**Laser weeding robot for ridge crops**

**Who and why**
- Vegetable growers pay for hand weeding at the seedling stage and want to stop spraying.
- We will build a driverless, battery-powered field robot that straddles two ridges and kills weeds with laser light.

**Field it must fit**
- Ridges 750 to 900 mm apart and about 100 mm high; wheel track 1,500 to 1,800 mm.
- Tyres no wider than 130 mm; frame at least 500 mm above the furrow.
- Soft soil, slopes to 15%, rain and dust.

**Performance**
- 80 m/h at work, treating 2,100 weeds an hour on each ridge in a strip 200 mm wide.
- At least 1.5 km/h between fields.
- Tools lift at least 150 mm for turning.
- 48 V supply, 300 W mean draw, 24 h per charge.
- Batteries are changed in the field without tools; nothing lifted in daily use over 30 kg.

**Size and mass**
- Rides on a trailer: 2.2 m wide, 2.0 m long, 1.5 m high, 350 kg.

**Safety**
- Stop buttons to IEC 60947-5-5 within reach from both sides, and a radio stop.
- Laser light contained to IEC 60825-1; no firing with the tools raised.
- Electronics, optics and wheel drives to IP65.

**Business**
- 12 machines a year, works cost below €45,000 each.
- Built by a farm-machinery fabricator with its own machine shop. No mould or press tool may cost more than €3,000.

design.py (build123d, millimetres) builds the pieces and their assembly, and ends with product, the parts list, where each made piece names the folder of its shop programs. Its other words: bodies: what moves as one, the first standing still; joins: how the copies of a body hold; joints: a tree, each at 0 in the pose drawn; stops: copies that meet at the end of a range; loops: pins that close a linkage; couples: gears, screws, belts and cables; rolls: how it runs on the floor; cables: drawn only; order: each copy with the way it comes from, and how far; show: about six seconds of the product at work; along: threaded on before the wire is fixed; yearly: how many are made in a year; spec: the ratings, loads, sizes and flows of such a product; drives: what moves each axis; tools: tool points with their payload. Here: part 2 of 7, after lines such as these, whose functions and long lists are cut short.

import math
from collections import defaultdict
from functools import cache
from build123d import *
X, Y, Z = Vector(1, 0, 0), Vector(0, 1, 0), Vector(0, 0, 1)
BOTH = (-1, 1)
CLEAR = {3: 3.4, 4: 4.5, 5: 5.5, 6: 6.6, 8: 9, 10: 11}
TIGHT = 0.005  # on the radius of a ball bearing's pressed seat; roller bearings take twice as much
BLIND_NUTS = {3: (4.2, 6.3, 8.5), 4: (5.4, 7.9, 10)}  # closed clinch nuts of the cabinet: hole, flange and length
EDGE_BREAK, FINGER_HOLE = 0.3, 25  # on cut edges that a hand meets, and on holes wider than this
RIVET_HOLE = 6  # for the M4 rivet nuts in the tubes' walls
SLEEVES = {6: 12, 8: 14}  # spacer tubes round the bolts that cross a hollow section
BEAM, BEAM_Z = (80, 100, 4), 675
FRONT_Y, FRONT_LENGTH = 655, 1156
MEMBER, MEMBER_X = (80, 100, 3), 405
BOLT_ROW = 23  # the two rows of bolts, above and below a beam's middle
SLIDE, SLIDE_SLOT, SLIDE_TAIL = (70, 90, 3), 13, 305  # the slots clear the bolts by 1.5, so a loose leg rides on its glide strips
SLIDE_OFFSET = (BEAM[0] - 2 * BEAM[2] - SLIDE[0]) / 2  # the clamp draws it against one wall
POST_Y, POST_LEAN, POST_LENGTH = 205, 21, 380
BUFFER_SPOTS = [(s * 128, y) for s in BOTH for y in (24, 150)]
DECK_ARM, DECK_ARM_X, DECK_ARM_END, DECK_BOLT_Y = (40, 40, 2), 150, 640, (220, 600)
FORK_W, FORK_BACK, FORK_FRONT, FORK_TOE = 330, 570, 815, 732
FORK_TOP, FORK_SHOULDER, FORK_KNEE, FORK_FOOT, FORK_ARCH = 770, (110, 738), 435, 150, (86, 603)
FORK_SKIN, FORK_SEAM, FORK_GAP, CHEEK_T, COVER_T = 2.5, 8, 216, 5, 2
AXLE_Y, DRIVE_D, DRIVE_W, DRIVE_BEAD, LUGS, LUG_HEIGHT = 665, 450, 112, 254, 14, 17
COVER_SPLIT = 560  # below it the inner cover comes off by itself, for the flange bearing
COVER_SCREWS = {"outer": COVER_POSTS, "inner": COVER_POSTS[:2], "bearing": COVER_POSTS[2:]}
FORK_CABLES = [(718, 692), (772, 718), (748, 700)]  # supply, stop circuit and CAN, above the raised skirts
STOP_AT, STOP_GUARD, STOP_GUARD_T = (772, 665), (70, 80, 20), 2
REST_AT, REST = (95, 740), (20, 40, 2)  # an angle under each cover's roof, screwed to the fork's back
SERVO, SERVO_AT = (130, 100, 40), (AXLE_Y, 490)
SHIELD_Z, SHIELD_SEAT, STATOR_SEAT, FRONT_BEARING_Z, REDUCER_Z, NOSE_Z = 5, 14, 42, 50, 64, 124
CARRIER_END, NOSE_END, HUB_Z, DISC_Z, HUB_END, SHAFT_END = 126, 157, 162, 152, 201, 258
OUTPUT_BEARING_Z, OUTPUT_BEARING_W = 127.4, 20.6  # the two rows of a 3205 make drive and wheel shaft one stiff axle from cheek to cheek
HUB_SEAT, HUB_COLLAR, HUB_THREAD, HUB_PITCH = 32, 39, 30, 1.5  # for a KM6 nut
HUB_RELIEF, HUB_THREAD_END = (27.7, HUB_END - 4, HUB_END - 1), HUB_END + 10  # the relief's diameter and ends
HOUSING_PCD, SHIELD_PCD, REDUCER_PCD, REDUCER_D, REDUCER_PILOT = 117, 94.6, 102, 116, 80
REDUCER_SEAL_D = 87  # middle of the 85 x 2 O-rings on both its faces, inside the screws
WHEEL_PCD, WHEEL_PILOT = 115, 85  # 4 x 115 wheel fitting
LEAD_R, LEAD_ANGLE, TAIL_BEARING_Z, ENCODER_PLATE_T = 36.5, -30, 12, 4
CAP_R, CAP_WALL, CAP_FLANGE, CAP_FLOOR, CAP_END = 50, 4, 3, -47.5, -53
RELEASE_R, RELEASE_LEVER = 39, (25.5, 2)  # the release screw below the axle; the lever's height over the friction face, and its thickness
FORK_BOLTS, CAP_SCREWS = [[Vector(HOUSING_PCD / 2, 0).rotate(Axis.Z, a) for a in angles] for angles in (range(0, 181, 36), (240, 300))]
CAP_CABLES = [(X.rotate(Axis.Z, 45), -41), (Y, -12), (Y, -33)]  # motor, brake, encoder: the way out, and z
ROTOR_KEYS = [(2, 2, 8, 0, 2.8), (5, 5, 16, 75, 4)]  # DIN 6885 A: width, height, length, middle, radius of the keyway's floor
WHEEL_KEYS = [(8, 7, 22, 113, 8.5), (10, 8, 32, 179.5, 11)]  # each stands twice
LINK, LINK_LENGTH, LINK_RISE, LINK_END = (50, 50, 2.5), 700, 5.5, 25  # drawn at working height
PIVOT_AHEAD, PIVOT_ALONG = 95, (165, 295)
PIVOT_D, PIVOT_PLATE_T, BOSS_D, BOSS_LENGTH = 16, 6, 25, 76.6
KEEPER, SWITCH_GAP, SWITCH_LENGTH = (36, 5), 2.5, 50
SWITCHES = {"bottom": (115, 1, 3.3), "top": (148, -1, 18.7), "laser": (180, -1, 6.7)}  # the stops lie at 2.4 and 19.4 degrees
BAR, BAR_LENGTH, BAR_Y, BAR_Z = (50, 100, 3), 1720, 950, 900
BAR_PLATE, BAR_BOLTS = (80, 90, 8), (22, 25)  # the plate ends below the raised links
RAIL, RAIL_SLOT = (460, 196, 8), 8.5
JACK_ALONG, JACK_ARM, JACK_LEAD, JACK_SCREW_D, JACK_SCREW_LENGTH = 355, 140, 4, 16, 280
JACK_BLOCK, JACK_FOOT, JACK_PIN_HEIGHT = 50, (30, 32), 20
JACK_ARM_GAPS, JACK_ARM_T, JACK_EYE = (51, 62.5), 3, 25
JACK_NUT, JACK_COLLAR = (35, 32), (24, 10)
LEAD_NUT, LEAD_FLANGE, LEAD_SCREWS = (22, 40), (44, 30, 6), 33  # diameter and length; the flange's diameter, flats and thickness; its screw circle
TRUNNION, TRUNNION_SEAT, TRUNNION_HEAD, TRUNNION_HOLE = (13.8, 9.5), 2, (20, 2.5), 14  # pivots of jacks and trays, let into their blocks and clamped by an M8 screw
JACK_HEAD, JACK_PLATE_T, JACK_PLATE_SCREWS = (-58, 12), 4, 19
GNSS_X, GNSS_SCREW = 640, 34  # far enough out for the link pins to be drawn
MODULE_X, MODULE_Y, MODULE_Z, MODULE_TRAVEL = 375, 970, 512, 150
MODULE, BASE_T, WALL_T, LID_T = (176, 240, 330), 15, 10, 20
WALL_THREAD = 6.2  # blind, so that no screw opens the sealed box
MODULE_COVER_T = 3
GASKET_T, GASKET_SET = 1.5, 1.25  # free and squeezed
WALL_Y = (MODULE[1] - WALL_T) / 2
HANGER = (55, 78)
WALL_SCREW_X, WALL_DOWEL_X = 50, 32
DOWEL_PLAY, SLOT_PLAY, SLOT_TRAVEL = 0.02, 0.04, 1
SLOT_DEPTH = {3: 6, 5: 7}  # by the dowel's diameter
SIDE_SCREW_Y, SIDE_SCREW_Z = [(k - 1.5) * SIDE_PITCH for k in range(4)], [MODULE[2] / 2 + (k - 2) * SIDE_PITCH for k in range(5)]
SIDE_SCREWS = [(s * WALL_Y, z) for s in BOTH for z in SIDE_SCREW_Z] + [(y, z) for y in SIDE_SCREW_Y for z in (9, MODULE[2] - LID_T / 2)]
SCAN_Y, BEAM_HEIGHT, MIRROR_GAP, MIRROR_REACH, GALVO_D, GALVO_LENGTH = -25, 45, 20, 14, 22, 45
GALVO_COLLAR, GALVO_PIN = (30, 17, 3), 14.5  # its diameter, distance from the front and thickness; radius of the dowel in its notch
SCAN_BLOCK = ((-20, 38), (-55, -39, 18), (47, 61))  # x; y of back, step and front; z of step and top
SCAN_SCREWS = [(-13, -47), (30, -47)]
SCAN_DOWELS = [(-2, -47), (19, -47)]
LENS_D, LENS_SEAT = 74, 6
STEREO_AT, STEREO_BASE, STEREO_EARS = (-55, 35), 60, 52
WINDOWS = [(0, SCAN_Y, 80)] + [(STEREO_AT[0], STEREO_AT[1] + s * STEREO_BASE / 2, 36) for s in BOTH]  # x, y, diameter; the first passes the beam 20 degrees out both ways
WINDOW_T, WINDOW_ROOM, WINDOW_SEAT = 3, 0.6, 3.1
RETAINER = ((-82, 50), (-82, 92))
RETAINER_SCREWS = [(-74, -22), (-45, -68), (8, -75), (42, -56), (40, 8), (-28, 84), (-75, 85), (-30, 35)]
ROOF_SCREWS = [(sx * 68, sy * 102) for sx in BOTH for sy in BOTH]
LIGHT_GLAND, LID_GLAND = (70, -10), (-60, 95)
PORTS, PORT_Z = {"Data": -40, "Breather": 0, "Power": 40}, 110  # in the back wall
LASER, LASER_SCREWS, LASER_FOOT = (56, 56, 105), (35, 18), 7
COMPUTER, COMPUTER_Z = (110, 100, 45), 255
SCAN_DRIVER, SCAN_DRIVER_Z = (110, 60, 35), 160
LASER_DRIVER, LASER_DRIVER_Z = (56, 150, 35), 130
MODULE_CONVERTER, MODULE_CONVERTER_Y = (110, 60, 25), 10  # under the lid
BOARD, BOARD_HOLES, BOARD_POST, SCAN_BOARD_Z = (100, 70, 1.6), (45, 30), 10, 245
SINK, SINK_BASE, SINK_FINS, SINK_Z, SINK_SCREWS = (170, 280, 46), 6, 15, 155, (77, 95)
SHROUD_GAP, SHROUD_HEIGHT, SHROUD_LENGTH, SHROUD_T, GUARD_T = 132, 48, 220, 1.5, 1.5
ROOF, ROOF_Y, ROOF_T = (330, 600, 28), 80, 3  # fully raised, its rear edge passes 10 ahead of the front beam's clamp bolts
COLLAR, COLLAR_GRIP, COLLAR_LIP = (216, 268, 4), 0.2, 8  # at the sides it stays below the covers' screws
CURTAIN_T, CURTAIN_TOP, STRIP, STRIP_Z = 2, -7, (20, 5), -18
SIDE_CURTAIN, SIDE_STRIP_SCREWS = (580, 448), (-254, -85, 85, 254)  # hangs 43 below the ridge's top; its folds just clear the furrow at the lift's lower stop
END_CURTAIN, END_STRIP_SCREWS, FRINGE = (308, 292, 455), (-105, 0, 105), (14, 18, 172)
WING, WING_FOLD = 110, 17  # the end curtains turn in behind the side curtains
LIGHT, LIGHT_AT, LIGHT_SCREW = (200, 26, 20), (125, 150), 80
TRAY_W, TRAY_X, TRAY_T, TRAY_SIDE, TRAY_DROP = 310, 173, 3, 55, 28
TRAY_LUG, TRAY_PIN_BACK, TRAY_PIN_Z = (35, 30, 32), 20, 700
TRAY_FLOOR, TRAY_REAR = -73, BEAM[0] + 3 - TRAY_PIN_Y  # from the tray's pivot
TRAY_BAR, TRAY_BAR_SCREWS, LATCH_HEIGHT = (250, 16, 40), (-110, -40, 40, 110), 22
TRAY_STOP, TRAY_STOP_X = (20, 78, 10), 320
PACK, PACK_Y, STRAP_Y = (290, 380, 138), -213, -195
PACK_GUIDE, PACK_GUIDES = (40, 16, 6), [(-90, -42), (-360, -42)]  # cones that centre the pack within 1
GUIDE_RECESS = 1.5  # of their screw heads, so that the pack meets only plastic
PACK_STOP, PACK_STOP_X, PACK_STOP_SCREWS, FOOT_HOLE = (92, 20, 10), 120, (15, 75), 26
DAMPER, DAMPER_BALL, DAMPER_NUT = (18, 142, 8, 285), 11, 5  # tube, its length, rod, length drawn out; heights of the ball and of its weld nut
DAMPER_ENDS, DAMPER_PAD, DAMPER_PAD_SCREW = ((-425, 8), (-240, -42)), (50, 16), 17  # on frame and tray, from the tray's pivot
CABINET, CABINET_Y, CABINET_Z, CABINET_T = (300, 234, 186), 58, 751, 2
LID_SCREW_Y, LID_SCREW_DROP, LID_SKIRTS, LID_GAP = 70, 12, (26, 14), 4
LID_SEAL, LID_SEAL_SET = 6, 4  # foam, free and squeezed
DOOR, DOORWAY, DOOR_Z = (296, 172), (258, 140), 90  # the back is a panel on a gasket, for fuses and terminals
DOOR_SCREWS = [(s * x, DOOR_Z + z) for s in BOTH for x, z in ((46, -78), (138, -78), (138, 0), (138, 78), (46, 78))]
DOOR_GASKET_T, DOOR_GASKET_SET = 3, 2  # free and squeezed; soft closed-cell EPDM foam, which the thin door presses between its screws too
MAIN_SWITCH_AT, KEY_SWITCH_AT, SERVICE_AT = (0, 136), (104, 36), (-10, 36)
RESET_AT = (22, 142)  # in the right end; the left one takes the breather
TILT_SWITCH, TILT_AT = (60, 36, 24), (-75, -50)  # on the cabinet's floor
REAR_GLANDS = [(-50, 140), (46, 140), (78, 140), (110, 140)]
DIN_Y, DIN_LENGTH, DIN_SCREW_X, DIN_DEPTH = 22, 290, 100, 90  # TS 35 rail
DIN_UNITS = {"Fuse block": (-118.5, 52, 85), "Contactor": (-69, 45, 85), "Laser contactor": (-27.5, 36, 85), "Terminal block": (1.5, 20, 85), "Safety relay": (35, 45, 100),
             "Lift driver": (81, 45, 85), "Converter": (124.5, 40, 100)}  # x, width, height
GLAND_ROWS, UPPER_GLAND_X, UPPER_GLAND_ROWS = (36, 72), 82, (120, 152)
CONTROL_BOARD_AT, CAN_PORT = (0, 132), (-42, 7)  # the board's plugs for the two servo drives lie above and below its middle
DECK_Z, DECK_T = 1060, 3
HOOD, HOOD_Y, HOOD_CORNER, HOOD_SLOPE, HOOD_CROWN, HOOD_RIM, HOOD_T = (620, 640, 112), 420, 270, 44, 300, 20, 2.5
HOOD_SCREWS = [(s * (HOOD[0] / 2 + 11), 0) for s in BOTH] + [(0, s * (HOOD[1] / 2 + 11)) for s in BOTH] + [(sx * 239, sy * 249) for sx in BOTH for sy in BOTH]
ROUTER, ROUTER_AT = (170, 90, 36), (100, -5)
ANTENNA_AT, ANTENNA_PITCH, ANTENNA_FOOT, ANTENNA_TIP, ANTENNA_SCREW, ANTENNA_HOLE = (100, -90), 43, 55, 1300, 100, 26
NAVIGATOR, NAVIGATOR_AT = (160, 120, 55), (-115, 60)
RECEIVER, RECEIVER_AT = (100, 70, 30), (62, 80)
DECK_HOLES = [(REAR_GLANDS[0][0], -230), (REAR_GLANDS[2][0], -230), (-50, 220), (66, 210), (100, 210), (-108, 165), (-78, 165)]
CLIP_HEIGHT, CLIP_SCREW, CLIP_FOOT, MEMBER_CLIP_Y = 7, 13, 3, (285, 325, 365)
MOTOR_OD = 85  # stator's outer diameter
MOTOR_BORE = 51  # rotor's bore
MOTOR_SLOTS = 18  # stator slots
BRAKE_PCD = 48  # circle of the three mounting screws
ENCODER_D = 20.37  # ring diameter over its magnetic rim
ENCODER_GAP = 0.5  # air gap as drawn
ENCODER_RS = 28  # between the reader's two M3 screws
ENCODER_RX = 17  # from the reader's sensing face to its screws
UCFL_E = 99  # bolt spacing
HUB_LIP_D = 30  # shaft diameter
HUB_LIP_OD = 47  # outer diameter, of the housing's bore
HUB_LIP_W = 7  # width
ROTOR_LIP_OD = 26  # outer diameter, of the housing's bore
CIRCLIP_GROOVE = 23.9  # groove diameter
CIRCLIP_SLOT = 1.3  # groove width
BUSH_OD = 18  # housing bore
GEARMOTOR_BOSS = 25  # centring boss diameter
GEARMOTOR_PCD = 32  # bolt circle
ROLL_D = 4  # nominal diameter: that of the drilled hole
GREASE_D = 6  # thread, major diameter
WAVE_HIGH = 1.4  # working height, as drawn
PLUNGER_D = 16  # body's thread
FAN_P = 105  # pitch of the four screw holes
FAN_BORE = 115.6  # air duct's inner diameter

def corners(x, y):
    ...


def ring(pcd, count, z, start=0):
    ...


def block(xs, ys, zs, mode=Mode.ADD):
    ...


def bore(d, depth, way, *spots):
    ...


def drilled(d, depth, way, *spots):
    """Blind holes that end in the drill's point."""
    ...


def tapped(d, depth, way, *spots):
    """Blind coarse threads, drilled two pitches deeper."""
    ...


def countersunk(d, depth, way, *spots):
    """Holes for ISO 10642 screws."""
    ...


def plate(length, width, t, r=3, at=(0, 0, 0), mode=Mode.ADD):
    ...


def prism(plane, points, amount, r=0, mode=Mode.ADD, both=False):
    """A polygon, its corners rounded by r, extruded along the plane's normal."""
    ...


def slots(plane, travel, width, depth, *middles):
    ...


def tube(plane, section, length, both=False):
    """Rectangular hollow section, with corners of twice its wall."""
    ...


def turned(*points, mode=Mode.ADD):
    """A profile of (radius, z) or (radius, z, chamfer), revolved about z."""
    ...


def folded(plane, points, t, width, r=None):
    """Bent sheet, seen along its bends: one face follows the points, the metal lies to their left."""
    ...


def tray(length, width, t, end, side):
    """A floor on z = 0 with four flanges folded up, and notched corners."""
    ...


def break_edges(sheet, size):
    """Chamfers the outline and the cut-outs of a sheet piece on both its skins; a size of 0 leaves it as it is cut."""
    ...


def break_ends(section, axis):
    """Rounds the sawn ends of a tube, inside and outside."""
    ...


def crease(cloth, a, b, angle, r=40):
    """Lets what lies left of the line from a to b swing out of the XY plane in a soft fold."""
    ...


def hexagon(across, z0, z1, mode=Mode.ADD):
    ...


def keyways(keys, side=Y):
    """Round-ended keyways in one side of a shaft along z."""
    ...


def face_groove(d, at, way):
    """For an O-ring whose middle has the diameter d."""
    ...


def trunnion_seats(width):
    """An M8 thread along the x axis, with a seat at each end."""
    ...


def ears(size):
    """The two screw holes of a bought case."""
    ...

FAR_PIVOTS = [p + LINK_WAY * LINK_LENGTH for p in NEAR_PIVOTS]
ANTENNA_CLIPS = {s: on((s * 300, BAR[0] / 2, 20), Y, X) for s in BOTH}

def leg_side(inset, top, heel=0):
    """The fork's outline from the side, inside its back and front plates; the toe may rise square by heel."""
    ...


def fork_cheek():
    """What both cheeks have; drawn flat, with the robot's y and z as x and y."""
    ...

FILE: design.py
@cache
def make_motor_cheek(edge=EDGE_BREAK):
    axle, r = Vector(AXLE_Y, DRIVE_D / 2), CAP_R + 0.4
    with BuildPart() as cheek:
        fork_cheek()
        bore(2 * r, CHEEK_T, Z, axle)
        block((AXLE_Y - r, AXLE_Y + r), (FORK_FOOT, axle.Y), (0, CHEEK_T), Mode.SUBTRACT)  # the sealed drive comes up through here, with its wheel
        bore(CLEAR[6], CHEEK_T, Z, *[axle + p for p in FORK_BOLTS])
        bore(4, CHEEK_T, Z, *[Vector(SERVO_AT) + p.rotate(Axis.Z, 90) for p in ears(SERVO)])
        break_edges(cheek.part, edge)
    return cheek.part


@cache
def make_bearing_cheek(edge=EDGE_BREAK):
    with BuildPart() as cheek:
        fork_cheek()
        bore(42, CHEEK_T, Z, (AXLE_Y, DRIVE_D / 2))
        block((AXLE_Y - 14, AXLE_Y + 14), (FORK_FOOT, DRIVE_D / 2), (0, CHEEK_T), Mode.SUBTRACT)  # the wheel shaft comes up through here
        bore(13, CHEEK_T, Z, *[(AXLE_Y + s * UCFL_E / 2, DRIVE_D / 2) for s in BOTH])
        bore(10, CHEEK_T, Z, (FRONT_Y + SLIDE_OFFSET, BEAM_Z))  # vents the bridge
        break_edges(cheek.part, edge)
    return cheek.part


@cache
def make_fork_bridge():
    """Carries the track slide on from cheek to cheek."""
    with BuildPart() as bridge:
        tube(Plane.YZ, SLIDE, FORK_GAP, both=True)
    return bridge.part


@cache
def make_fork_arch():
    with BuildPart() as arch:
        plate(FORK_GAP, FORK_FRONT - FORK_BACK - 2 * FORK_SKIN, FORK_SKIN, r=6)
        bore(10, FORK_SKIN, Z, (0, 0))  # drain
    return arch.part


@cache
def make_roof_rest():
    """Its origin is its screw hole, on the face that lies against the fork's back."""
    width, reach, t = REST
    top = FORK_TOP - COVER_T - REST_AT[1]
    with BuildPart() as rest:
        folded(Plane.YZ, [(reach, top), (0, top), (0, -width / 2)], t, width)
        bore(CLEAR[5], t, Y, (0, 0, 0))
    return rest.part


def fork_cover(s, kind, edge):
    """An outer cover is half of the roof, one shoulder, the side and the sole of a leg; the inner and the bearing cover share that shape."""
    sole = [(FORK_GAP / 2 + CHEEK_T + 1, FORK_FOOT + 2), (FORK_W / 2, FORK_FOOT + 2)]
    roof = [(FORK_W / 2, FORK_SHOULDER[1]), (FORK_SHOULDER[0], FORK_TOP), (FORK_SEAM / 2, FORK_TOP)]
    line = {"outer": sole + roof, "inner": [(FORK_W / 2, COVER_SPLIT + 1), *roof], "bearing": [*sole, (FORK_W / 2, COVER_SPLIT)]}[kind]
    with BuildPart() as cover:
        folded(Plane.XZ.offset(-(FORK_BACK + FORK_FRONT) / 2), line, COVER_T, 300)
        prism(Plane.YZ, leg_side(FORK_SKIN + 1, FORK_TOP + 1, 8), FORK_W, mode=Mode.INTERSECT)
        bore(CLEAR[5], COVER_T, -X, *[(FORK_W / 2, y, z) for y, z in COVER_SCREWS[kind]])
        if kind == "outer":
            bore(22.3, COVER_T, -X, (FORK_W / 2, *STOP_AT))  # IEC 60947-5-1 panel hole
            bore(CLEAR[6], COVER_T, -X, (FORK_W / 2, AXLE_Y, DRIVE_D / 2 - RELEASE_R))  # for the key of the brake's release screw
        if kind == "inner":
            bore(16.3, COVER_T, -X, *[(FORK_W / 2, y, z) for y, z in FORK_CABLES])
            with BuildSketch(Plane.YZ.offset(FORK_W / 2)):
                with Locations((FRONT_Y + SLIDE_OFFSET, BEAM_Z)):
                    RectangleRounded(SLIDE[0] + 3, SLIDE[1] + 3, 6)
            extrude(amount=-COVER_T, mode=Mode.SUBTRACT)
        break_edges(cover.part, edge)
        if s < 0:
            mirror(about=Plane.YZ, mode=Mode.REPLACE)
    return cover.part


@cache
def make_left_outer_cover(edge=EDGE_BREAK):
    return fork_cover(-1, "outer", edge)


@cache
def make_left_inner_cover(edge=EDGE_BREAK):
    return fork_cover(1, "inner", edge)


@cache
def make_left_bearing_cover(edge=EDGE_BREAK):
    return fork_cover(1, "bearing", edge)


@cache
def make_right_outer_cover(edge=EDGE_BREAK):
    return fork_cover(1, "outer", edge)


@cache
def make_right_inner_cover(edge=EDGE_BREAK):
    return fork_cover(-1, "inner", edge)


@cache
def make_right_bearing_cover(edge=EDGE_BREAK):
    return fork_cover(-1, "bearing", edge)


# ================================================================ Hub drive; z runs inward along the axle, y up
@cache
def make_motor_housing():
    seat = MOTOR_OD / 2 + 0.025  # glue line
    with BuildPart() as housing:
        turned((52, CAP_FLANGE, 0.3), (64.5, CAP_FLANGE, 0.5), (64.5, 20, 1), (REDUCER_D / 2, 20), (REDUCER_D / 2, REDUCER_Z, 0.5), (REDUCER_PILOT / 2 - 0.02, REDUCER_Z), (REDUCER_PILOT / 2 - 0.02, REDUCER_Z + 2.5, 0.5),
               (ROTOR_LIP_OD / 2, REDUCER_Z + 2.5, 0.5), (ROTOR_LIP_OD / 2, FRONT_BEARING_Z + 9), (16, FRONT_BEARING_Z + 9), (16, FRONT_BEARING_Z, 0.5), (41.3, FRONT_BEARING_Z), (41.3, STATOR_SEAT),
               (seat, STATOR_SEAT), (seat, SHIELD_SEAT, 0.5), (52, SHIELD_SEAT))
        tapped(6, 11, Z, *[p + Z * CAP_FLANGE for p in FORK_BOLTS + CAP_SCREWS])
        tapped(3, 8.5, Z, *ring(SHIELD_PCD, 4, SHIELD_SEAT, 15))
        tapped(5, 14, -Z, *ring(REDUCER_PCD, 6, REDUCER_Z))
        face_groove(REDUCER_SEAL_D, (0, 0, REDUCER_Z), -Z)
    return housing.part


@cache
def make_end_shield():
    """Carries the tail bearing, which a wave washer preloads; its back is the brake's friction face."""
    floor = TAIL_BEARING_Z - WAVE_HIGH
    with BuildPart() as shield:
        turned((10, SHIELD_Z), (51.98, SHIELD_Z, 0.3), (51.98, SHIELD_SEAT, 0.5), (19, SHIELD_SEAT), (19, 20, 0.5), (14, 20, 0.5), (14, floor), (10, floor))
        countersunk(3, 9, Z, *ring(SHIELD_PCD, 4, SHIELD_Z, 15))
        bore(3, 9, Z, *ring(BRAKE_PCD, 3, SHIELD_Z, 30))
        bore(10, 9, Z, *[Vector(LEAD_R + 2.5, 0, SHIELD_Z).rotate(Axis.Z, LEAD_ANGLE + k * 360 / MOTOR_SLOTS) for k in (-1, 0, 1)])  # for the three phases
    return shield.part


@cache
def make_rotor_shaft():
    drum = (MOTOR_BORE - 0.04) / 2
    with BuildPart() as shaft:
        turned((0, -46), (3.99, -46, 0.5), (3.99, 10), (6 + TIGHT, 10, 0.5), (6 + TIGHT, 20), (8, 20), (8, 24), (27, 24, 0.5), (27, 27), (drum, 27), (drum, STATOR_SEAT + 2, 0.5), (9.5, STATOR_SEAT + 2),
               (9.5, FRONT_BEARING_Z), (7.5 + TIGHT, FRONT_BEARING_Z), (7.5 + TIGHT, FRONT_BEARING_Z + 9), (7.49, FRONT_BEARING_Z + 10), (7.49, 65.5), (6.99, 66.5), (6.99, 84, 0.5), (0, 84))
        keyways(ROTOR_KEYS)
    return shaft.part


@cache
def make_hub_nose():
    pilot, floor = REDUCER_PILOT / 2 - 0.02, OUTPUT_BEARING_Z + OUTPUT_BEARING_W
    with BuildPart() as nose:
        turned((26 - TIGHT, NOSE_Z - 2.5, 0.5), (pilot, NOSE_Z - 2.5, 0.5), (pilot, NOSE_Z), (REDUCER_D / 2, NOSE_Z, 0.5), (REDUCER_D / 2, NOSE_Z + 8, 0.5), (32, NOSE_Z + 8), (32, NOSE_END, 1),
               (HUB_LIP_OD / 2, NOSE_END, 0.8), (HUB_LIP_OD / 2, NOSE_END - HUB_LIP_W), (21, NOSE_END - HUB_LIP_W), (21, floor), (26 - TIGHT, floor))
        bore(CLEAR[5], 8, Z, *ring(REDUCER_PCD, 6, NOSE_Z))
        face_groove(REDUCER_SEAL_D, (0, 0, NOSE_Z), Z)
    return nose.part


@cache
def make_wheel_shaft():
    shoulder, track, seat, (relief, seat_end, start) = OUTPUT_BEARING_Z + OUTPUT_BEARING_W, HUB_LIP_D / 2 - TIGHT, HUB_SEAT / 2 - 0.01, HUB_RELIEF
    groove = OUTPUT_BEARING_Z - CIRCLIP_SLOT
    with BuildPart() as shaft:
        turned((0, 100), (12.49, 100, 0.8), (12.49, groove), (CIRCLIP_GROOVE / 2, groove), (CIRCLIP_GROOVE / 2, OUTPUT_BEARING_Z), (12.49, OUTPUT_BEARING_Z),
               (12.5 + TIGHT, OUTPUT_BEARING_Z + 1), (12.5 + TIGHT, shoulder), (track, shoulder, 1), (track, NOSE_END + 1),
               (HUB_COLLAR / 2, NOSE_END + 1, 0.3), (HUB_COLLAR / 2, HUB_Z, 0.3), (seat, HUB_Z), (seat, seat_end, 0.5), (relief / 2, seat_end), (relief / 2, start),
               (HUB_THREAD / 2, start), (HUB_THREAD / 2, HUB_THREAD_END, 1), (12.49, HUB_THREAD_END), (12.49, SHAFT_END, 1), (0, SHAFT_END))
        for s in BOTH:
            keyways(WHEEL_KEYS, Y * s)
    return shaft.part


@cache
def make_wheel_hub():
    """A nut clamps it against the shaft's collar; its bell reaches over the seal as a mud shield, and its bevel lets the flange bearing's bolts in."""
    pilot, (w, h, _, _, floor) = WHEEL_PILOT / 2 - 0.1, WHEEL_KEYS[1]
    with BuildPart() as hub:
        turned((34, DISC_Z - 12, 0.5), (69, DISC_Z - 12, 1), (69, DISC_Z, 1), (pilot, DISC_Z), (pilot, HUB_Z + 9, 8), (26, HUB_Z + 9), (26, HUB_END, 1), (HUB_SEAT / 2, HUB_END, 0.3), (HUB_SEAT / 2, HUB_Z, 0.6), (34, HUB_Z))
        block((-w / 2, w / 2), (-floor - h - 0.3, floor + h + 0.3), (HUB_Z, HUB_END), Mode.SUBTRACT)
        bore(10, 12, -Z, *ring(WHEEL_PCD, 4, DISC_Z, 45))
    return hub.part


ENCODER_SCREWS = [(s * ENCODER_RS / 2, ENCODER_D / 2 + ENCODER_GAP + ENCODER_RX) for s in BOTH]


@cache
def make_encoder_plate():
    half = [(8, -31), (29, 12), (20, 36)]
    with BuildPart() as carrier:
        prism(Plane.XY, half + [(-x, y) for x, y in half[::-1]], ENCODER_PLATE_T, r=5)
        bore(23, ENCODER_PLATE_T, Z, (0, 0))
        bore(CLEAR[3], ENCODER_PLATE_T, Z, *ring(BRAKE_PCD, 3, 0, 30))
        bore(3, ENCODER_PLATE_T, Z, *ENCODER_SCREWS)
    return carrier.part


@cache
def make_tail_cap():
    """Seals motor, brake and encoder; its flange lies between cheek and housing, and its spigot squeezes a 1.5 O-ring by a fifth."""
    inside, rim = CAP_R - CAP_WALL, SHIELD_Z - 0.1
    with BuildPart() as cap:
        turned((0, CAP_END), (CAP_R, CAP_END, 1.5), (CAP_R, 0), (64.5, 0, 0.5), (64.5, CAP_FLANGE, 0.5), (50.8, CAP_FLANGE), (50.8, rim, 0.3), (inside, rim, 0.5), (inside, CAP_FLOOR), (0, CAP_FLOOR))
        bore(CLEAR[6], CAP_FLANGE, Z, *FORK_BOLTS, *CAP_SCREWS)
        bore(5, CAP_FLOOR - CAP_END, Z, (0, -RELEASE_R, CAP_END))
        for way, z in CAP_CABLES:
            bore(10, 2 * CAP_WALL, -way, way * CAP_R + Z * z)
    return cap.part


# ================================================================ Lift
@cache
def make_link():
    with BuildPart() as link:
        tube(Plane.ZX.offset(-LINK_END), LINK, LINK_LENGTH + 2 * LINK_END)
        bore(BOSS_D, LINK[0], X, *[(-LINK[0] / 2, y, 0) for y in (0, LINK_LENGTH)])
        break_ends(link.part, Axis.Y)
    return link.part


@cache
def make_link_boss():
    r, half = BOSS_D / 2 - 0.15, BOSS_LENGTH / 2
    with BuildPart() as sleeve:
        turned((BUSH_OD / 2, -half, 0.5), (r, -half, 0.3), (r, half, 0.3), (BUSH_OD / 2, half, 0.5))
    return sleeve.part


PIN_GRIP = MEMBER[0] + 2 * PIVOT_PLATE_T
PIN_SHOULDER = PIN_GRIP + 1.2  # the nut seats here, and cannot draw the plates onto the link
PIN_THREAD = (PIN_SHOULDER + 19, PIN_SHOULDER + 3)
SWITCH_AT = {name: Vector(reach, edge * LINK[1] / 2).rotate(Axis.Z, rise) for name, (reach, edge, rise) in SWITCHES.items()}


@cache
def make_link_pin():
    r = PIVOT_D / 2 - 0.03
    with BuildPart() as pin:
        turned((0, -4), (10.5, -4, 1), (10.5, 0), (r, 0), (r, PIN_SHOULDER, 0.4), (5, PIN_SHOULDER), (5, PIN_THREAD[0], 1), (0, PIN_THREAD[0]))
        for s in BOTH:  # spanner flats
            block((s * 9, s * 11), (-11, 11), (-4, 0), Mode.SUBTRACT)
    return pin.part


def keeper(*more):
    """Joins two link pins so that neither turns. The lower pin is the origin; x points forward and y up."""
    spots = [Vector(0, PIVOT_ALONG[1] - PIVOT_ALONG[0]).rotate(Axis.Z, POST_LEAN), Vector(0, 0), *more]
    with BuildPart() as strap:
        with BuildSketch():
            for a, b in zip(spots, spots[1:]):
                SlotCenterPoint((a + b) / 2, b, KEEPER[0])
        extrude(amount=KEEPER[1])
        bore(10.5, KEEPER[1], Z, *spots[:2])
        for at in more:
            bore(12.4, KEEPER[1], Z, at)
    return strap.part


@cache
def make_pin_keeper():
    return keeper()


@cache
def make_switch_arm():
    return keeper(*SWITCH_AT.values())


@cache
def make_upright(edge=EDGE_BREAK):
    """Hooks over the tool bar, whose middle is the origin; x points forward and y up."""
    low, high = [Vector(p.Y - BAR_Y, p.Z - BAR_Z) for p in FAR_PIVOTS]
    back, top = -BAR[0] / 2, BAR[1] / 2
    with BuildPart() as upright:
        prism(Plane.XY, [(back - 30, 5 - top), (back, 5 - top), (back, top + 0.5), (back + 42, top + 0.5), (low.X + 20, low.Y), (low.X - 20, low.Y), (back - 30, top)], PIVOT_PLATE_T, r=3)
        with BuildSketch():
            with Locations((low + high) / 2):
                SlotCenterToCenter((high - low).length, 50, rotation=90 + POST_LEAN)
        extrude(amount=PIVOT_PLATE_T)
        bore(PIVOT_D, PIVOT_PLATE_T, Z, low, high)
        break_edges(upright.part, edge)
    return upright.part


@cache
def make_bar_plate():
    with BuildPart() as back:
        plate(*BAR_PLATE, r=2, at=(0, (BAR_PLATE[1] - BAR[1]) / 2 + 5, 0))
        bore(CLEAR[8], BAR_PLATE[2], Z, *corners(*BAR_BOLTS))
    return back.part


@cache
def make_tool_bar():
    with BuildPart() as bar:
        tube(Plane.YZ, BAR, BAR_LENGTH, both=True)
        for d, depth in ((CLEAR[8], BAR[0]), (SLEEVES[8] + 0.5, BAR[2])):
            bore(d, depth, -Y, *[(s * MEMBER_X + x, BAR[0] / 2, z) for s in BOTH for x, z in corners(*BAR_BOLTS)])
        for place in ANTENNA_CLIPS.values():
            bore(RIVET_HOLE, BAR[2], -Plane(place).z_dir, (place * Pos(0, CLIP_SCREW)).position)
        bore(RIVET_HOLE, BAR[2], -Z, *[(s * GNSS_X + k * GNSS_SCREW, 0, BAR[1] / 2) for s in BOTH for k in BOTH])
    return bar.part


@cache
def make_module_rail():
    with BuildPart() as rail:
        plate(*RAIL, r=15)
        slots(Plane.XY, 2 * (MODULE_TRAVEL + HANGER[0]) - (RAIL_SLOT - 8), RAIL_SLOT, RAIL[2], *[(0, s * HANGER[1]) for s in BOTH])
    return rail.part


@cache
def make_jack_foot():
    """Its pivot is the x axis; it stands on -z."""
    with BuildPart() as foot:
        block((-JACK_BLOCK / 2, JACK_BLOCK / 2), (-JACK_FOOT[0] / 2, JACK_FOOT[0] / 2), (-JACK_PIN_HEIGHT, JACK_FOOT[1] - JACK_PIN_HEIGHT))
        trunnion_seats(JACK_BLOCK)
    return foot.part


def jack_arm(gap):
    """A channel along y whose flanges run on as two eyes at each end; the web lies at +z."""
    half = gap / 2 + JACK_ARM_T
    with BuildPart() as arm:
        folded(Plane.XZ.offset(-JACK_ARM / 2), [(half, 0), (half, 19), (-half, 19), (-half, 0)], JACK_ARM_T, JACK_ARM - 70)
        for x in (-half, gap / 2):
            with BuildSketch(Plane.YZ.offset(x)):
                with Locations((JACK_ARM / 2, 0)):
                    SlotCenterToCenter(JACK_ARM, JACK_EYE)
            extrude(amount=JACK_ARM_T)
        bore(TRUNNION_HOLE, 2 * half, X, (-half, 0, 0), (-half, JACK_ARM, 0))
    return arm.part


@cache
def make_inner_jack_arm():
    return jack_arm(JACK_ARM_GAPS[0])


@cache
def make_outer_jack_arm():
    return jack_arm(JACK_ARM_GAPS[1])


@cache
def make_jack_nut():
    """Holds the bronze lead nut, whose flange the screw pulls against its face at +z."""
    high, long = JACK_NUT
    with BuildPart() as nut:
        Box(JACK_BLOCK, high, long)
        bore(LEAD_NUT[0], long, Z, (0, 0, -long / 2))
        trunnion_seats(JACK_BLOCK)
        tapped(4, 8.5, -Z, *ring(LEAD_SCREWS, 2, long / 2))
        bore(GREASE_D, high / 2, Y, (0, -high / 2, 0))
    return nut.part


@cache
def make_stop_collar():
    d, length = JACK_COLLAR
    with BuildPart() as collar:
        turned((JACK_SCREW_D / 2 + 0.1, -length / 2), (d / 2, -length / 2, 0.5), (d / 2, length / 2, 0.5), (JACK_SCREW_D / 2 + 0.1, length / 2))
        bore(ROLL_D, d, X, (-d / 2, 0, 0))
    return collar.part


@cache
def make_trunnion():
    """The block's face is z = 0; its head keeps the arms on."""
    r, (head, t), top = TRUNNION[0] / 2 - 0.02, TRUNNION_HEAD, TRUNNION[1]
    with BuildPart() as sleeve:
        turned((4.25, -TRUNNION_SEAT), (r, -TRUNNION_SEAT, 0.3), (r, top), (head / 2, top), (head / 2, top + t, 0.5), (4.25, top + t))
    return sleeve.part


JACK_BORES = [(40, 6), (28 - 2 * TIGHT, 48), (24, 49.5), (17, 70)]  # for the motor's screw heads, the 7001 bearing, room behind its inner ring, and the screw: diameter and depth


@cache
def make_jack_head():
    """Takes the screw's thrust and carries its motor; the screw leaves along +z."""
    with BuildPart() as head:
        plate(JACK_BLOCK, JACK_BLOCK, JACK_HEAD[1] - JACK_HEAD[0], r=0, at=(0, 0, JACK_HEAD[0]))
        for d, depth in JACK_BORES:
            bore(d, depth, Z, (0, 0, JACK_HEAD[0]))
        trunnion_seats(JACK_BLOCK)
        bore(7, JACK_BLOCK / 2, -Y, (0, JACK_BLOCK / 2, -46))  # reaches the coupling's set screw from below, and drains the head
        tapped(4, 10, Z, *[(x, y, JACK_HEAD[0]) for x, y in corners(JACK_PLATE_SCREWS, JACK_PLATE_SCREWS)])
    return head.part


@cache
def make_jack_motor_plate():
    with BuildPart() as flange:
        plate(JACK_BLOCK, JACK_BLOCK, JACK_PLATE_T, r=2)
        bore(GEARMOTOR_BOSS + 0.2, JACK_PLATE_T, Z, (0, 0))
        bore(CLEAR[4], JACK_PLATE_T, Z, *ring(GEARMOTOR_PCD, 4, 0, 45), *corners(JACK_PLATE_SCREWS, JACK_PLATE_SCREWS))
    return flange.part


@cache
def make_jack_coupling():
    with BuildPart() as coupling:
        turned((4, -57, 0.3), (10, -57, 0.5), (10, -20, 0.5), (8, -20), (8, -18), (6, -18, 0.3), (6, -37), (4, -37))
        bore(4, 20, X, (-10, 0, -28))
        bore(5, 10, -Y, (0, 10, -46))
    return coupling.part


# ================================================================ Laser module
def dowel_seats(d, depth, way, hole, slot):
    """A reamed hole places the piece, and a slot along x keeps it from turning."""
    drilled(d + DOWEL_PLAY, depth, way, hole)
    slots(Plane(origin=Vector(slot), x_dir=X, z_dir=way), SLOT_TRAVEL, d + SLOT_PLAY, SLOT_DEPTH[d], (0, 0))


def side_holes(spots):
    """Threads in both edges of a plate of the module, for the side covers."""
    for s in BOTH:
        tapped(4, 10, X * -s, *[(s * MODULE[0] / 2, y, z) for y, z in spots])


@cache
def make_optical_plate():
    with BuildPart() as base:
        plate(MODULE[0], MODULE[1], BASE_T, r=0)
        for x, y, d in WINDOWS:
            bore(d - 13, BASE_T, Z, (x, y))
            bore(d + WINDOW_ROOM, WINDOW_SEAT, Z, (x, y))
            face_groove(d - 6, (x, y, WINDOW_SEAT), Z)
        bore(LENS_D, LENS_SEAT, -Z, (0, SCAN_Y, BASE_T))
        countersunk(4, BASE_T, Z, *corners(WALL_SCREW_X, WALL_Y), *[(x, y + SCAN_Y) for x, y in SCAN_SCREWS])
        drilled(3, 7, -Z, *[(x, y + SCAN_Y, BASE_T) for x, y in SCAN_DOWELS])
        dowel_seats(5, 8, -Z, *[(s * WALL_DOWEL_X, WALL_Y, BASE_T) for s in BOTH])
        tapped(4, 8.5, Z, *RETAINER_SCREWS)
        tapped(5, 10.5, Z, *ROOF_SCREWS)
        tapped(4, 8.5, -Z, *[(STEREO_AT[0], STEREO_AT[1] + s * STEREO_EARS, BASE_T) for s in BOTH])
        bore(16, BASE_T, Z, LIGHT_GLAND)  # M16 x 1.5
        side_holes([(y, z) for y, z in SIDE_SCREWS if z < BASE_T])
    return base.part


def module_wall():
    """What both walls have: they stand about y = 0 between the optical plate and the lid."""
    top = MODULE[2] - LID_T
    block((-MODULE[0] / 2, MODULE[0] / 2), (-WALL_T / 2, WALL_T / 2), (BASE_T, top))
    tapped(4, 12, Z, *[(s * WALL_SCREW_X, 0, BASE_T) for s in BOTH])
    tapped(4, 12, -Z, *[(s * WALL_SCREW_X, 0, top) for s in BOTH])
    side_holes([(0, z) for z in SIDE_SCREW_Z])


@cache
def make_module_back():
    with BuildPart() as wall:
        module_wall()
        tapped(4, WALL_THREAD, -Y, *[p + Vector(0, WALL_T / 2, z) for size, z in ((COMPUTER, COMPUTER_Z), (SCAN_DRIVER, SCAN_DRIVER_Z)) for p in ears(size)])
        bore(16, WALL_T, Y, *[(x, -WALL_T / 2, PORT_Z) for x in PORTS.values()])  # M16 x 1.5
    return wall.part


@cache
def make_module_front():
    """Carries the laser's heat through to the sink outside; dowels place it on the optical plate, and the laser on it."""
    face = -WALL_T / 2
    with BuildPart() as wall:
        module_wall()
        tapped(4, WALL_THREAD, Y, *[(MIRROR_GAP + x, face, BEAM_HEIGHT + z) for x, z in corners(*LASER_SCREWS)], *[(0, face, LASER_DRIVER_Z + p.X) for p in ears(LASER_DRIVER)])
        tapped(4, WALL_THREAD, -Y, *[(x, -face, SINK_Z + z) for x, z in corners(*SINK_SCREWS)])
        tapped(3, 6.8, Y, *[(x, face, SCAN_BOARD_Z + z) for x, z in corners(*BOARD_HOLES)])
        drilled(5, 8, Z, *[(s * WALL_DOWEL_X, 0, BASE_T) for s in BOTH])
        drilled(5, WALL_THREAD, Y, *[(MIRROR_GAP + s * LASER_SCREWS[0], face, BEAM_HEIGHT) for s in BOTH])
    return wall.part


@cache
def make_module_lid():
    with BuildPart() as lid:
        plate(MODULE[0], MODULE[1], LID_T, r=0)
        countersunk(4, LID_T, -Z, *[(x, y, LID_T) for x, y in corners(WALL_SCREW_X, WALL_Y)])
        tapped(8, 13, -Z, *[(x, y + BAR_Y - MODULE_Y, LID_T) for x, y in corners(*HANGER)])
        bore(16, LID_T, Z, LID_GLAND)  # M16 x 1.5
        tapped(4, 8.5, Z, *[p + Y * MODULE_CONVERTER_Y for p in ears(MODULE_CONVERTER)])
        side_holes([(y, LID_T / 2) for y in SIDE_SCREW_Y])
    return lid.part


@cache
def make_module_cover(edge=EDGE_BREAK):
    with BuildPart() as cover:
        plate(MODULE[1], MODULE[2] - 1, MODULE_COVER_T, r=2, at=(0, MODULE[2] / 2, 0))
        bore(CLEAR[4], MODULE_COVER_T, Z, *SIDE_SCREWS)
        break_edges(cover.part, edge)
    return cover.part


@cache
def make_module_gasket():
    with BuildPart() as gasket:
        plate(MODULE[1], MODULE[2] - 1, GASKET_T, r=2, at=(0, MODULE[2] / 2, 0))
        plate(MODULE[1] - 2 * WALL_T, MODULE[2] - BASE_T - LID_T, GASKET_T, at=(0, (MODULE[2] + BASE_T - LID_T) / 2, 0), mode=Mode.SUBTRACT)
        bore(CLEAR[4], GASKET_T, Z, *SIDE_SCREWS)
    return gasket.part


@cache
def make_scanner_block():
    """Holds both galvanometers over the lens, each against its collar and clocked by a dowel; its origin is on the plate under the second mirror."""
    xs, (back, step, front), (under, top) = SCAN_BLOCK
    height = BEAM_HEIGHT - BASE_T
    with BuildPart() as mount:
        block(xs, (back, front), (0, top))
        block(xs, (step, front), (0, under), Mode.SUBTRACT)
        bore(GALVO_D, top - under, -Z, (MIRROR_GAP, 0, top))
        bore(GALVO_D, step - back, Y, (0, back, height))
        bore(4, xs[1] - MIRROR_GAP, -X, (xs[1], 0, (under + top) / 2))
        bore(4, -xs[0], X, (xs[0], (back + step) / 2, height))
        tapped(4, 12, Z, *SCAN_SCREWS)
        dowel_seats(3, 7, Z, *SCAN_DOWELS)
        drilled(3, 8, -Z, (MIRROR_GAP - GALVO_PIN, 0, top))
        bore(3, step - back, Y, (GALVO_PIN, back, height))
    return mount.part


def window_frame(t):
    (x0, x1), (y0, y1) = RETAINER
    with BuildPart() as frame:
        plate(x1 - x0, y1 - y0, t, r=6, at=((x0 + x1) / 2, (y0 + y1) / 2, 0))
        for x, y, d in WINDOWS:
            bore(d - 10, t, Z, (x, y))
        bore(CLEAR[4], t, Z, *RETAINER_SCREWS)
    return frame.part


@cache
def make_window_retainer():
    return window_frame(2)


@cache
def make_window_gasket():
    return window_frame(1)


def sink_outline():
    pitch = (SHROUD_GAP - 8) / (SINK_FINS - 1)
    points = [(-SINK[0] / 2, SINK_BASE), (-SINK[0] / 2, 0), (SINK[0] / 2, 0), (SINK[0] / 2, SINK_BASE)]
    for k in range(SINK_FINS):
        x = ((SINK_FINS - 1) / 2 - k) * pitch
        points += [(x + 1.2, SINK_BASE), (x + 0.8, SINK[2]), (x - 0.8, SINK[2]), (x - 1.2, SINK_BASE)]
    return points


@cache
def make_heat_sink():
    with BuildPart() as sink:
        prism(Plane.XY, sink_outline(), SINK[1] / 2, both=True)
        bore(CLEAR[4], SINK_BASE, Y, *[(x, 0, z) for x, z in corners(*SINK_SCREWS)])
    return sink.part


@cache
def make_fan_shroud(edge=EDGE_BREAK):
    gap, foot = SHROUD_GAP / 2, SINK[0] / 2
    with BuildPart() as shroud:
        folded(Plane.XY, [(-foot, 0), (-gap, 0), (-gap, SHROUD_HEIGHT), (gap, SHROUD_HEIGHT), (gap, 0), (foot, 0)], SHROUD_T, SHROUD_LENGTH)
        bore(FAN_BORE, SHROUD_T, Y, (0, SHROUD_HEIGHT, 0))
        bore(5.4, SHROUD_T, Y, *[(x, SHROUD_HEIGHT, z) for x, z in corners(FAN_P / 2, FAN_P / 2)])
        bore(CLEAR[4], SHROUD_T, Y, *[(x, 0, z) for x, z in corners(*SINK_SCREWS)])
        break_edges(shroud.part, edge)
    return shroud.part


LIGHT_PLACES = [Pos(LIGHT_AT[0], 0) * Rot(0, 0, 90), Pos(0, LIGHT_AT[1]) * Rot(0, 0, 180), Pos(-LIGHT_AT[0], 0) * Rot(0, 0, 270), Pos(0, -LIGHT_AT[1])]

@cache
def make_skirt_roof(edge=EDGE_BREAK):
    """Its top is z = 0 and its flanges hang down."""
    (x0, x1), (y0, y1) = RETAINER
    with BuildPart() as roof:
        tray(ROOF[0], ROOF[1], ROOF_T, ROOF[2], ROOF[2])
        mirror(about=Plane.XY, mode=Mode.REPLACE)
        plate(x1 - x0 + 2, y1 - y0 + 2, -ROOF_T, r=7, at=((x0 + x1) / 2, (y0 + y1) / 2 - ROOF_Y, 0), mode=Mode.SUBTRACT)
        bore(CLEAR[5], ROOF_T, -Z, *[(x, y - ROOF_Y) for x, y in ROOF_SCREWS])
        bore(28, ROOF_T, -Z, (LIGHT_GLAND[0], LIGHT_GLAND[1] - ROOF_Y))
        bore(CLEAR[4], ROOF_T, -Z, *[(Pos(0, -ROOF_Y) * place * Pos(s * LIGHT_SCREW, 0)).position for place in LIGHT_PLACES for s in BOTH])
        bore(CLEAR[5], ROOF[0], X, *[(-ROOF[0] / 2, y, STRIP_Z) for y in SIDE_STRIP_SCREWS])
        bore(CLEAR[5], ROOF[1], Y, *[(x, -ROOF[1] / 2, STRIP_Z) for x in END_STRIP_SCREWS])
        break_edges(roof.part, edge)
    return roof.part


MODULE_WIDTH = MODULE[0] + 2 * (GASKET_SET + MODULE_COVER_T)


@cache
def make_roof_collar():
    """Stretched round the module's foot; it keeps rain out of the joint with the roof, and stray light in."""
    with BuildPart() as collar:
        plate(*COLLAR, r=16)
        plate(MODULE_WIDTH - 2 * COLLAR_GRIP, MODULE[1] - 2 * COLLAR_GRIP, COLLAR[2], r=0.5, mode=Mode.SUBTRACT)
    return collar.part


@cache
def make_collar_lip():
    """Raises the collar along the module's back and front."""
    with BuildPart() as lip:
        plate(MODULE_WIDTH, (COLLAR[1] - MODULE[1]) / 2, COLLAR_LIP, r=2)
    return lip.part


@cache
def make_side_curtain():
    """Coated glass cloth. x runs along its screw holes, y up and z outward; it hangs in three soft folds."""
    half, top = SIDE_CURTAIN[0] / 2, CURTAIN_TOP - STRIP_Z
    hem = top - SIDE_CURTAIN[1]
    with BuildPart() as curtain:
        block((-half, half), (hem, top), (0, CURTAIN_T))
        bore(CLEAR[5], CURTAIN_T, Z, *[(x, 0) for x in SIDE_STRIP_SCREWS])
        crease(curtain.part, (-80, hem), (-half, -120), 12)
        crease(curtain.part, (260, hem), (-half, -60), -14)
        crease(curtain.part, (half, -290), (-half, -25), 9)
    return curtain.part


@cache
def make_end_curtain():
    """Its fringe lets the crop pass, and its wings keep stray light from the skirt's corners."""
    (wide, narrow, drop), (count, pitch, length) = END_CURTAIN, FRINGE
    top = CURTAIN_TOP - STRIP_Z
    hem, high, low = top - drop, wide / 2 - WING_FOLD - CURTAIN_T, narrow / 2 - WING_FOLD - CURTAIN_T
    with BuildPart() as curtain:
        prism(Plane.XY, [(-low - WING, hem), (low + WING, hem), (high + WING, top), (-high - WING, top)], CURTAIN_T)
        with BuildSketch():
            with Locations((0, hem)), GridLocations(pitch, 0, count, 1):
                SlotCenterToCenter(2 * length, 3, rotation=90)
        extrude(amount=CURTAIN_T, mode=Mode.SUBTRACT)
        bore(CLEAR[5], CURTAIN_T, Z, *[(x, 0) for x in END_STRIP_SCREWS])
        crease(curtain.part, (-low, hem), (-high, top), -90, WING_FOLD)
        crease(curtain.part, (high, top), (low, hem), -90, WING_FOLD)
    return curtain.part


def clamp_strip(screws):
    with BuildPart() as strip:
        plate(2 * screws[-1] + 56, *STRIP)
        bore(5, STRIP[1], Z, *[(x, 0) for x in screws])
    return strip.part


@cache
def make_side_strip():
    return clamp_strip(SIDE_STRIP_SCREWS)


@cache
def make_end_strip():
    return clamp_strip(END_STRIP_SCREWS)


def circuit_board():
    with BuildPart() as board:
        plate(*BOARD)
        bore(3.2, BOARD[2], Z, *corners(*BOARD_HOLES))
    return board.part


@cache
def make_scanner_board():
    """Turns target points into mirror voltages, and switches lights, fan and laser."""
    return circuit_board()


@cache
def make_control_board():
    """The vehicle's CAN node: it feeds the deck, watches the stop circuit and switches the lamp."""
    return circuit_board()


# ================================================================ Batteries, cabinet and hood
PACK_FEET = corners(PACK[0] / 2 - 40, PACK[1] / 2 - 40)
PACK_REAR = PACK_Y - PACK[1] / 2
DAMPER_PAD_T = MEMBER_X - MEMBER[0] / 2 - DAMPER_NUT - 2 * DAMPER_BALL - TRAY_X - TRAY_W / 2


@cache
def make_battery_tray(edge=EDGE_BREAK):
    """It swings about the x axis; let down, the slanted front edges of its sides lie against the front beam."""
    half, low, (pad_y, pad_z) = TRAY_W / 2, TRAY_FLOOR, DAMPER_ENDS[1]
    heel, nose = [Vector(TRAY_PIN_BACK, z).rotate(Axis.Z, -TRAY_DROP) for z in (-55, -3)]
    side = [(TRAY_REAR + 15, low), (-20, low), (-20, heel.Y), heel, nose, (nose.X, 8), (9, 15), (-60, 15), (-180, low + TRAY_SIDE), (TRAY_REAR + 40, low + TRAY_SIDE), (TRAY_REAR + 15, low + 30)]
    with BuildPart() as pan:
        folded(Plane.XZ.offset(250), [(-half, 20), (-half, low), (half, low), (half, 20)], TRAY_T, 560)
        prism(Plane.YZ, side, half, mode=Mode.INTERSECT, both=True)
        block((6.5 - half, half - 6.5), (TRAY_REAR, TRAY_REAR + 15), (low, low + TRAY_T))
        bore(TRUNNION_HOLE, TRAY_W, X, (-half, 0, 0))
        bore(FOOT_HOLE, TRAY_T, Z, *[(x, PACK_Y + y, low) for x, y in PACK_FEET])  # the pack's feet drop in, with 3 to spare
        bore(CLEAR[5], TRAY_T, Z, *[(s * PACK_STOP_X, PACK_REAR - y, low) for s in BOTH for y in PACK_STOP_SCREWS])
        bore(CLEAR[5], TRAY_W, X, *[(-half, y, z) for y, z in PACK_GUIDES], *[(-half, pad_y + s * DAMPER_PAD_SCREW, pad_z) for s in BOTH])  # the damper goes on the outer side
        bore(CLEAR[6], TRAY_T, Z, *[(x, TRAY_REAR + TRAY_BAR[1] / 2, low) for x in TRAY_BAR_SCREWS])
        plate(200, 90, TRAY_T, r=20, at=(0, TRAY_REAR + TRAY_BAR[1] + 45, low), mode=Mode.SUBTRACT)  # for the hands that draw the latch and take the weight
        break_edges(pan.part, edge)
    return pan.part


@cache
def make_tray_bar():
    """Handle of a tray; it carries the latch."""
    with BuildPart() as bar:
        Box(*TRAY_BAR)
        bore(PLUNGER_D, TRAY_BAR[1], Y, (0, -TRAY_BAR[1] / 2, LATCH_HEIGHT - TRAY_BAR[2] / 2))  # M16 x 1.5
        tapped(6, 12, Z, *[(x, 0, -TRAY_BAR[2] / 2) for x in TRAY_BAR_SCREWS])
    return bar.part


@cache
def make_pack_stop():
    """A ramp from the tray's bar, on which the pack slides in over the latch; the pack then rests against its end at x = 0."""
    length, height, t = PACK_STOP
    with BuildPart() as stop:
        prism(Plane.XY, [(-length, 0), (0, 0), (0, height), (-length, TRAY_BAR[2])], t / 2, r=2, both=True)
        tapped(5, 11, Y, *[(-x, 0, 0) for x in PACK_STOP_SCREWS])
    return stop.part


GUIDE_SINK = 2.24 * 5 + 2 * GUIDE_RECESS


@cache
def make_pack_guide():
    foot, top, height = PACK_GUIDE
    with BuildPart() as guide:
        turned((CLEAR[5] / 2, 0), (foot / 2, 0), (foot / 2, 0.8), (top / 2, height), (GUIDE_SINK / 2, height), (CLEAR[5] / 2, height - (GUIDE_SINK - CLEAR[5]) / 2))
    return guide.part


@cache
def make_damper_pad():
    with BuildPart() as pad:
        plate(*DAMPER_PAD, DAMPER_PAD_T, r=0)
        bore(6, DAMPER_PAD_T, Z, (0, 0))
        bore(5, DAMPER_PAD_T, Z, *[(s * DAMPER_PAD_SCREW, 0) for s in BOTH])
    return pad.part


@cache
def make_tray_lug():
    """Its pivot is the x axis; it stands on -z."""
    with BuildPart() as lug:
        plate(*TRAY_LUG, r=0, at=(0, 0, -TRAY_PIN_BACK))
        trunnion_seats(TRAY_LUG[0])
    return lug.part


@cache
def make_tray_stop():
    """Its origin lies between its two screws."""
    with BuildPart() as stop:
        plate(*TRAY_STOP, r=2, at=(0, TRAY_PIN_Z + TRAY_FLOOR + TRAY_T + TRAY_STOP[1] / 2 - BEAM_Z, 0))
        bore(6, TRAY_STOP[2], Z, *[(0, s * BOLT_ROW) for s in BOTH])
    return stop.part


FRONT_GLANDS = [(x, z) for name, (x, _, _) in DIN_UNITS.items() if name != "Laser contactor" for z in GLAND_ROWS] + [(s * UPPER_GLAND_X, z) for s in BOTH for z in UPPER_GLAND_ROWS]
FLOOR_NUTS = [Vector(s * DIN_SCREW_X, DIN_Y) for s in BOTH] + [p + Vector(TILT_AT) for p in ears(TILT_SWITCH)]


@cache
def make_cabinet_body():
    half, t = CABINET[1] / 2, CABINET_T
    with BuildPart() as body:
        folded(Plane.YZ, [(-half, CABINET[2]), (-half, 0), (half, 0), (half, CABINET[2])], t, CABINET[0] - 2 * t)
        with BuildSketch(Plane.XZ.offset(half)):
            with Locations((0, DOOR_Z)):
                RectangleRounded(*DOORWAY, 5)
        extrude(amount=-t, mode=Mode.SUBTRACT)
        bore(BLIND_NUTS[4][0], t, Y, *[(x, -half, z) for x, z in DOOR_SCREWS])
        bore(16.3, t, -Y, *[(x, half, z) for x, z in FRONT_GLANDS])
        bore(BLIND_NUTS[3][0], t, -Y, *[(CONTROL_BOARD_AT[0] + x, half, CONTROL_BOARD_AT[1] + z) for x, z in corners(*BOARD_HOLES)])
        bore(CLEAR[6], t, Z, *[(x, y - CABINET_Y) for x, y in BUFFER_SPOTS])
        bore(BLIND_NUTS[4][0], t, Z, *FLOOR_NUTS)
    return body.part


@cache
def make_cabinet_door(edge=EDGE_BREAK):
    with BuildPart() as door:
        plate(*DOOR, CABINET_T, r=4, at=(0, DOOR_Z, 0))
        bore(CLEAR[4], CABINET_T, Z, *DOOR_SCREWS)
        bore(16.3, CABINET_T, Z, *REAR_GLANDS, SERVICE_AT)
        bore(22.3, CABINET_T, Z, MAIN_SWITCH_AT, KEY_SWITCH_AT)  # IEC 60947-5-1 holes, the key switch's with its notch
        x, z = KEY_SWITCH_AT
        block((x - 12.95, x), (z - 1.6, z + 1.6), (0, CABINET_T), Mode.SUBTRACT)
        break_edges(door.part, edge)
    return door.part


@cache
def make_door_gasket():
    with BuildPart() as gasket:
        plate(*DOOR, DOOR_GASKET_T, r=4, at=(0, DOOR_Z, 0))
        plate(*DOORWAY, DOOR_GASKET_T, r=5, at=(0, DOOR_Z, 0), mode=Mode.SUBTRACT)
        bore(CLEAR[4], DOOR_GASKET_T, Z, *DOOR_SCREWS)
    return gasket.part


@cache
def make_cabinet_end():
    with BuildPart() as end:
        block((-CABINET[1] / 2, CABINET[1] / 2), (0, CABINET[2]), (0, CABINET_T))
        fillet(end.edges().filter_by(Axis.Z).group_by(Axis.Y)[0], 2 * CABINET_T)
        bore(BLIND_NUTS[4][0], CABINET_T, Z, *[(s * LID_SCREW_Y, CABINET[2] - LID_SCREW_DROP) for s in BOTH])
        bore(22.3, CABINET_T, Z, RESET_AT)  # IEC 60947-5-1 panel hole
    return end.part


LID = [size + 2 * (LID_GAP + CABINET_T) for size in CABINET[:2]]


@cache
def make_cabinet_lid(edge=EDGE_BREAK):
    """Drawn upside down."""
    with BuildPart() as lid:
        tray(*LID, CABINET_T, *LID_SKIRTS)
        bore(CLEAR[4], LID[0], X, *[(-LID[0] / 2, s * LID_SCREW_Y, CABINET_T + LID_SEAL_SET + LID_SCREW_DROP) for s in BOTH])
        break_edges(lid.part, edge)
    return lid.part


@cache
def make_lid_seal():
    with BuildPart() as seal:
        plate(CABINET[0] + LID_GAP, CABINET[1] + LID_GAP, LID_SEAL)
        plate(CABINET[0] - 18, CABINET[1] - 18, LID_SEAL, mode=Mode.SUBTRACT)
    return seal.part


DECK_UNITS = {"Router": (ROUTER, ROUTER_AT), "Navigation computer": (NAVIGATOR, NAVIGATOR_AT), "Satellite receiver": (RECEIVER, RECEIVER_AT)}
ANTENNA_X = [(k - 1.5) * ANTENNA_PITCH for k in range(4)]
BRACKET_SCREWS = [Vector(ANTENNA_AT) + X * s * ANTENNA_SCREW for s in BOTH]
DECK_NUTS = BRACKET_SCREWS + [p + Vector(at) for size, at in DECK_UNITS.values() for p in ears(size)]


@cache
def make_antenna_bracket():
    leg, toe, top = ANTENNA_SCREW - 17, ANTENNA_SCREW + 9, ANTENNA_FOOT - 2
    with BuildPart() as bracket:
        folded(Plane.XZ, [(-toe, 0), (-leg, 0), (-leg, top), (leg, top), (leg, 0), (toe, 0)], 2, 30)
        bore(10.3, 2, Z, *[(x, 0, top) for x in ANTENNA_X])
        bore(CLEAR[4], 2, Z, *[(s * ANTENNA_SCREW, 0) for s in BOTH])
    return bracket.part


@cache
def make_deck():
    with BuildPart() as deck:
        plate(HOOD[0] + 2 * HOOD_RIM, HOOD[1] + 2 * HOOD_RIM, DECK_T, r=HOOD_CORNER + HOOD_RIM)
        bore(6.4, DECK_T, Z, *HOOD_SCREWS)
        bore(5.4, DECK_T, Z, *DECK_NUTS)
        bore(CLEAR[6], DECK_T, Z, *[(s * DECK_ARM_X, y - HOOD_Y) for s in BOTH for y in DECK_BOLT_Y])
        bore(20, DECK_T, Z, *DECK_HOLES)
    return deck.part


def hood_form(inset, rim, depth):
    """The dome on a flat rim, its surface moved in by inset; the rim reaches depth below z = 0."""
    slope = math.radians(HOOD_SLOPE)
    foot, low, high = HOOD_CORNER - inset * math.tan(slope / 2), HOOD_T - inset, HOOD[2] - inset
    shoulder = foot - (high - low) / math.tan(slope)
    x, y = HOOD[0] / 2 - HOOD_CORNER, HOOD[1] / 2 - HOOD_CORNER
    with BuildSketch() as profile:
        Polygon((0, -depth), (HOOD_CORNER + rim, -depth), (HOOD_CORNER + rim, low), (foot, low), (shoulder, high), (0, high), align=None)
        fillet(profile.vertices().sort_by_distance((shoulder, high))[0], HOOD_CROWN - inset)
        fillet(profile.vertices().sort_by_distance((foot, low))[0], 5 + inset)
    side, end = [Plane(origin=(x, y, 0), x_dir=out, z_dir=out.cross(Z)) * profile.face() for out in (X, Y)]
    with BuildPart() as form:
        block((0, x), (0, y), (-depth, high))
        extrude(side, amount=y, dir=-Y)
        extrude(end, amount=x, dir=-X)
        revolve(side, axis=Axis((x, y, 0), Z), revolution_arc=90)
        mirror(about=Plane.YZ)
        mirror(about=Plane.XZ)
    return form.part


@cache
def make_hood():
    """Keeps sun and rain off the deck, whose units are sealed in themselves; warm air leaves round the antennas."""
    with BuildPart() as hood:
        add(hood_form(0, HOOD_RIM, 1))
        add(hood_form(HOOD_T, HOOD_RIM + 10, 10), mode=Mode.SUBTRACT)
        bore(CLEAR[6], HOOD_T, Z, *HOOD_SCREWS)
        bore(ANTENNA_HOLE, HOOD[2], Z, *[(ANTENNA_AT[0] + x, ANTENNA_AT[1]) for x in ANTENNA_X])
    return hood.part


# ================================================================ Standard parts and bought units
CAP_HEADS = {3: (5.5, 2.5), 4: (7, 3), 5: (8.5, 4), 6: (10, 5), 8: (13, 6), 10: (16, 8)}
BUTTON_HEADS = {3: (5.7, 2), 4: (7.6, 2.5), 5: (9.5, 3), 6: (10.5, 4), 8: (14, 5), 10: (17.5, 6)}
HEX_HEADS = {8: (13, 5.3), 10: (16, 6.4), 12: (18, 7.5)}
LOCK_NUTS = {5: (8, 4.7, 6.2), 6: (10, 5.2, 7), 8: (13, 6.8, 9.2), 10: (16, 8.4, 11.4), 12: (18, 10.8, 14.4), 20: (30, 18, 24)}
BEARINGS = {"6001": (12, 17.1, 28, 8), "6002": (15, 20.4, 32, 9), "3205": (25, 32.7, 52, OUTPUT_BEARING_W)}


def shank(d, length):
    turned((0, 0), (0, -length), (d / 2, -length, min(0.12 * d, 0.6)), (d / 2, 0))


@cache
def make_cap_screw(d, length):
    head, key = CAP_HEADS[d]
    with BuildPart() as screw:
        shank(d, length)
        turned((0, 0), (head / 2, 0), (head / 2, d, 0.08 * d), (0, d))
        hexagon(key, 0.45 * d, d, Mode.SUBTRACT)
    return screw.part
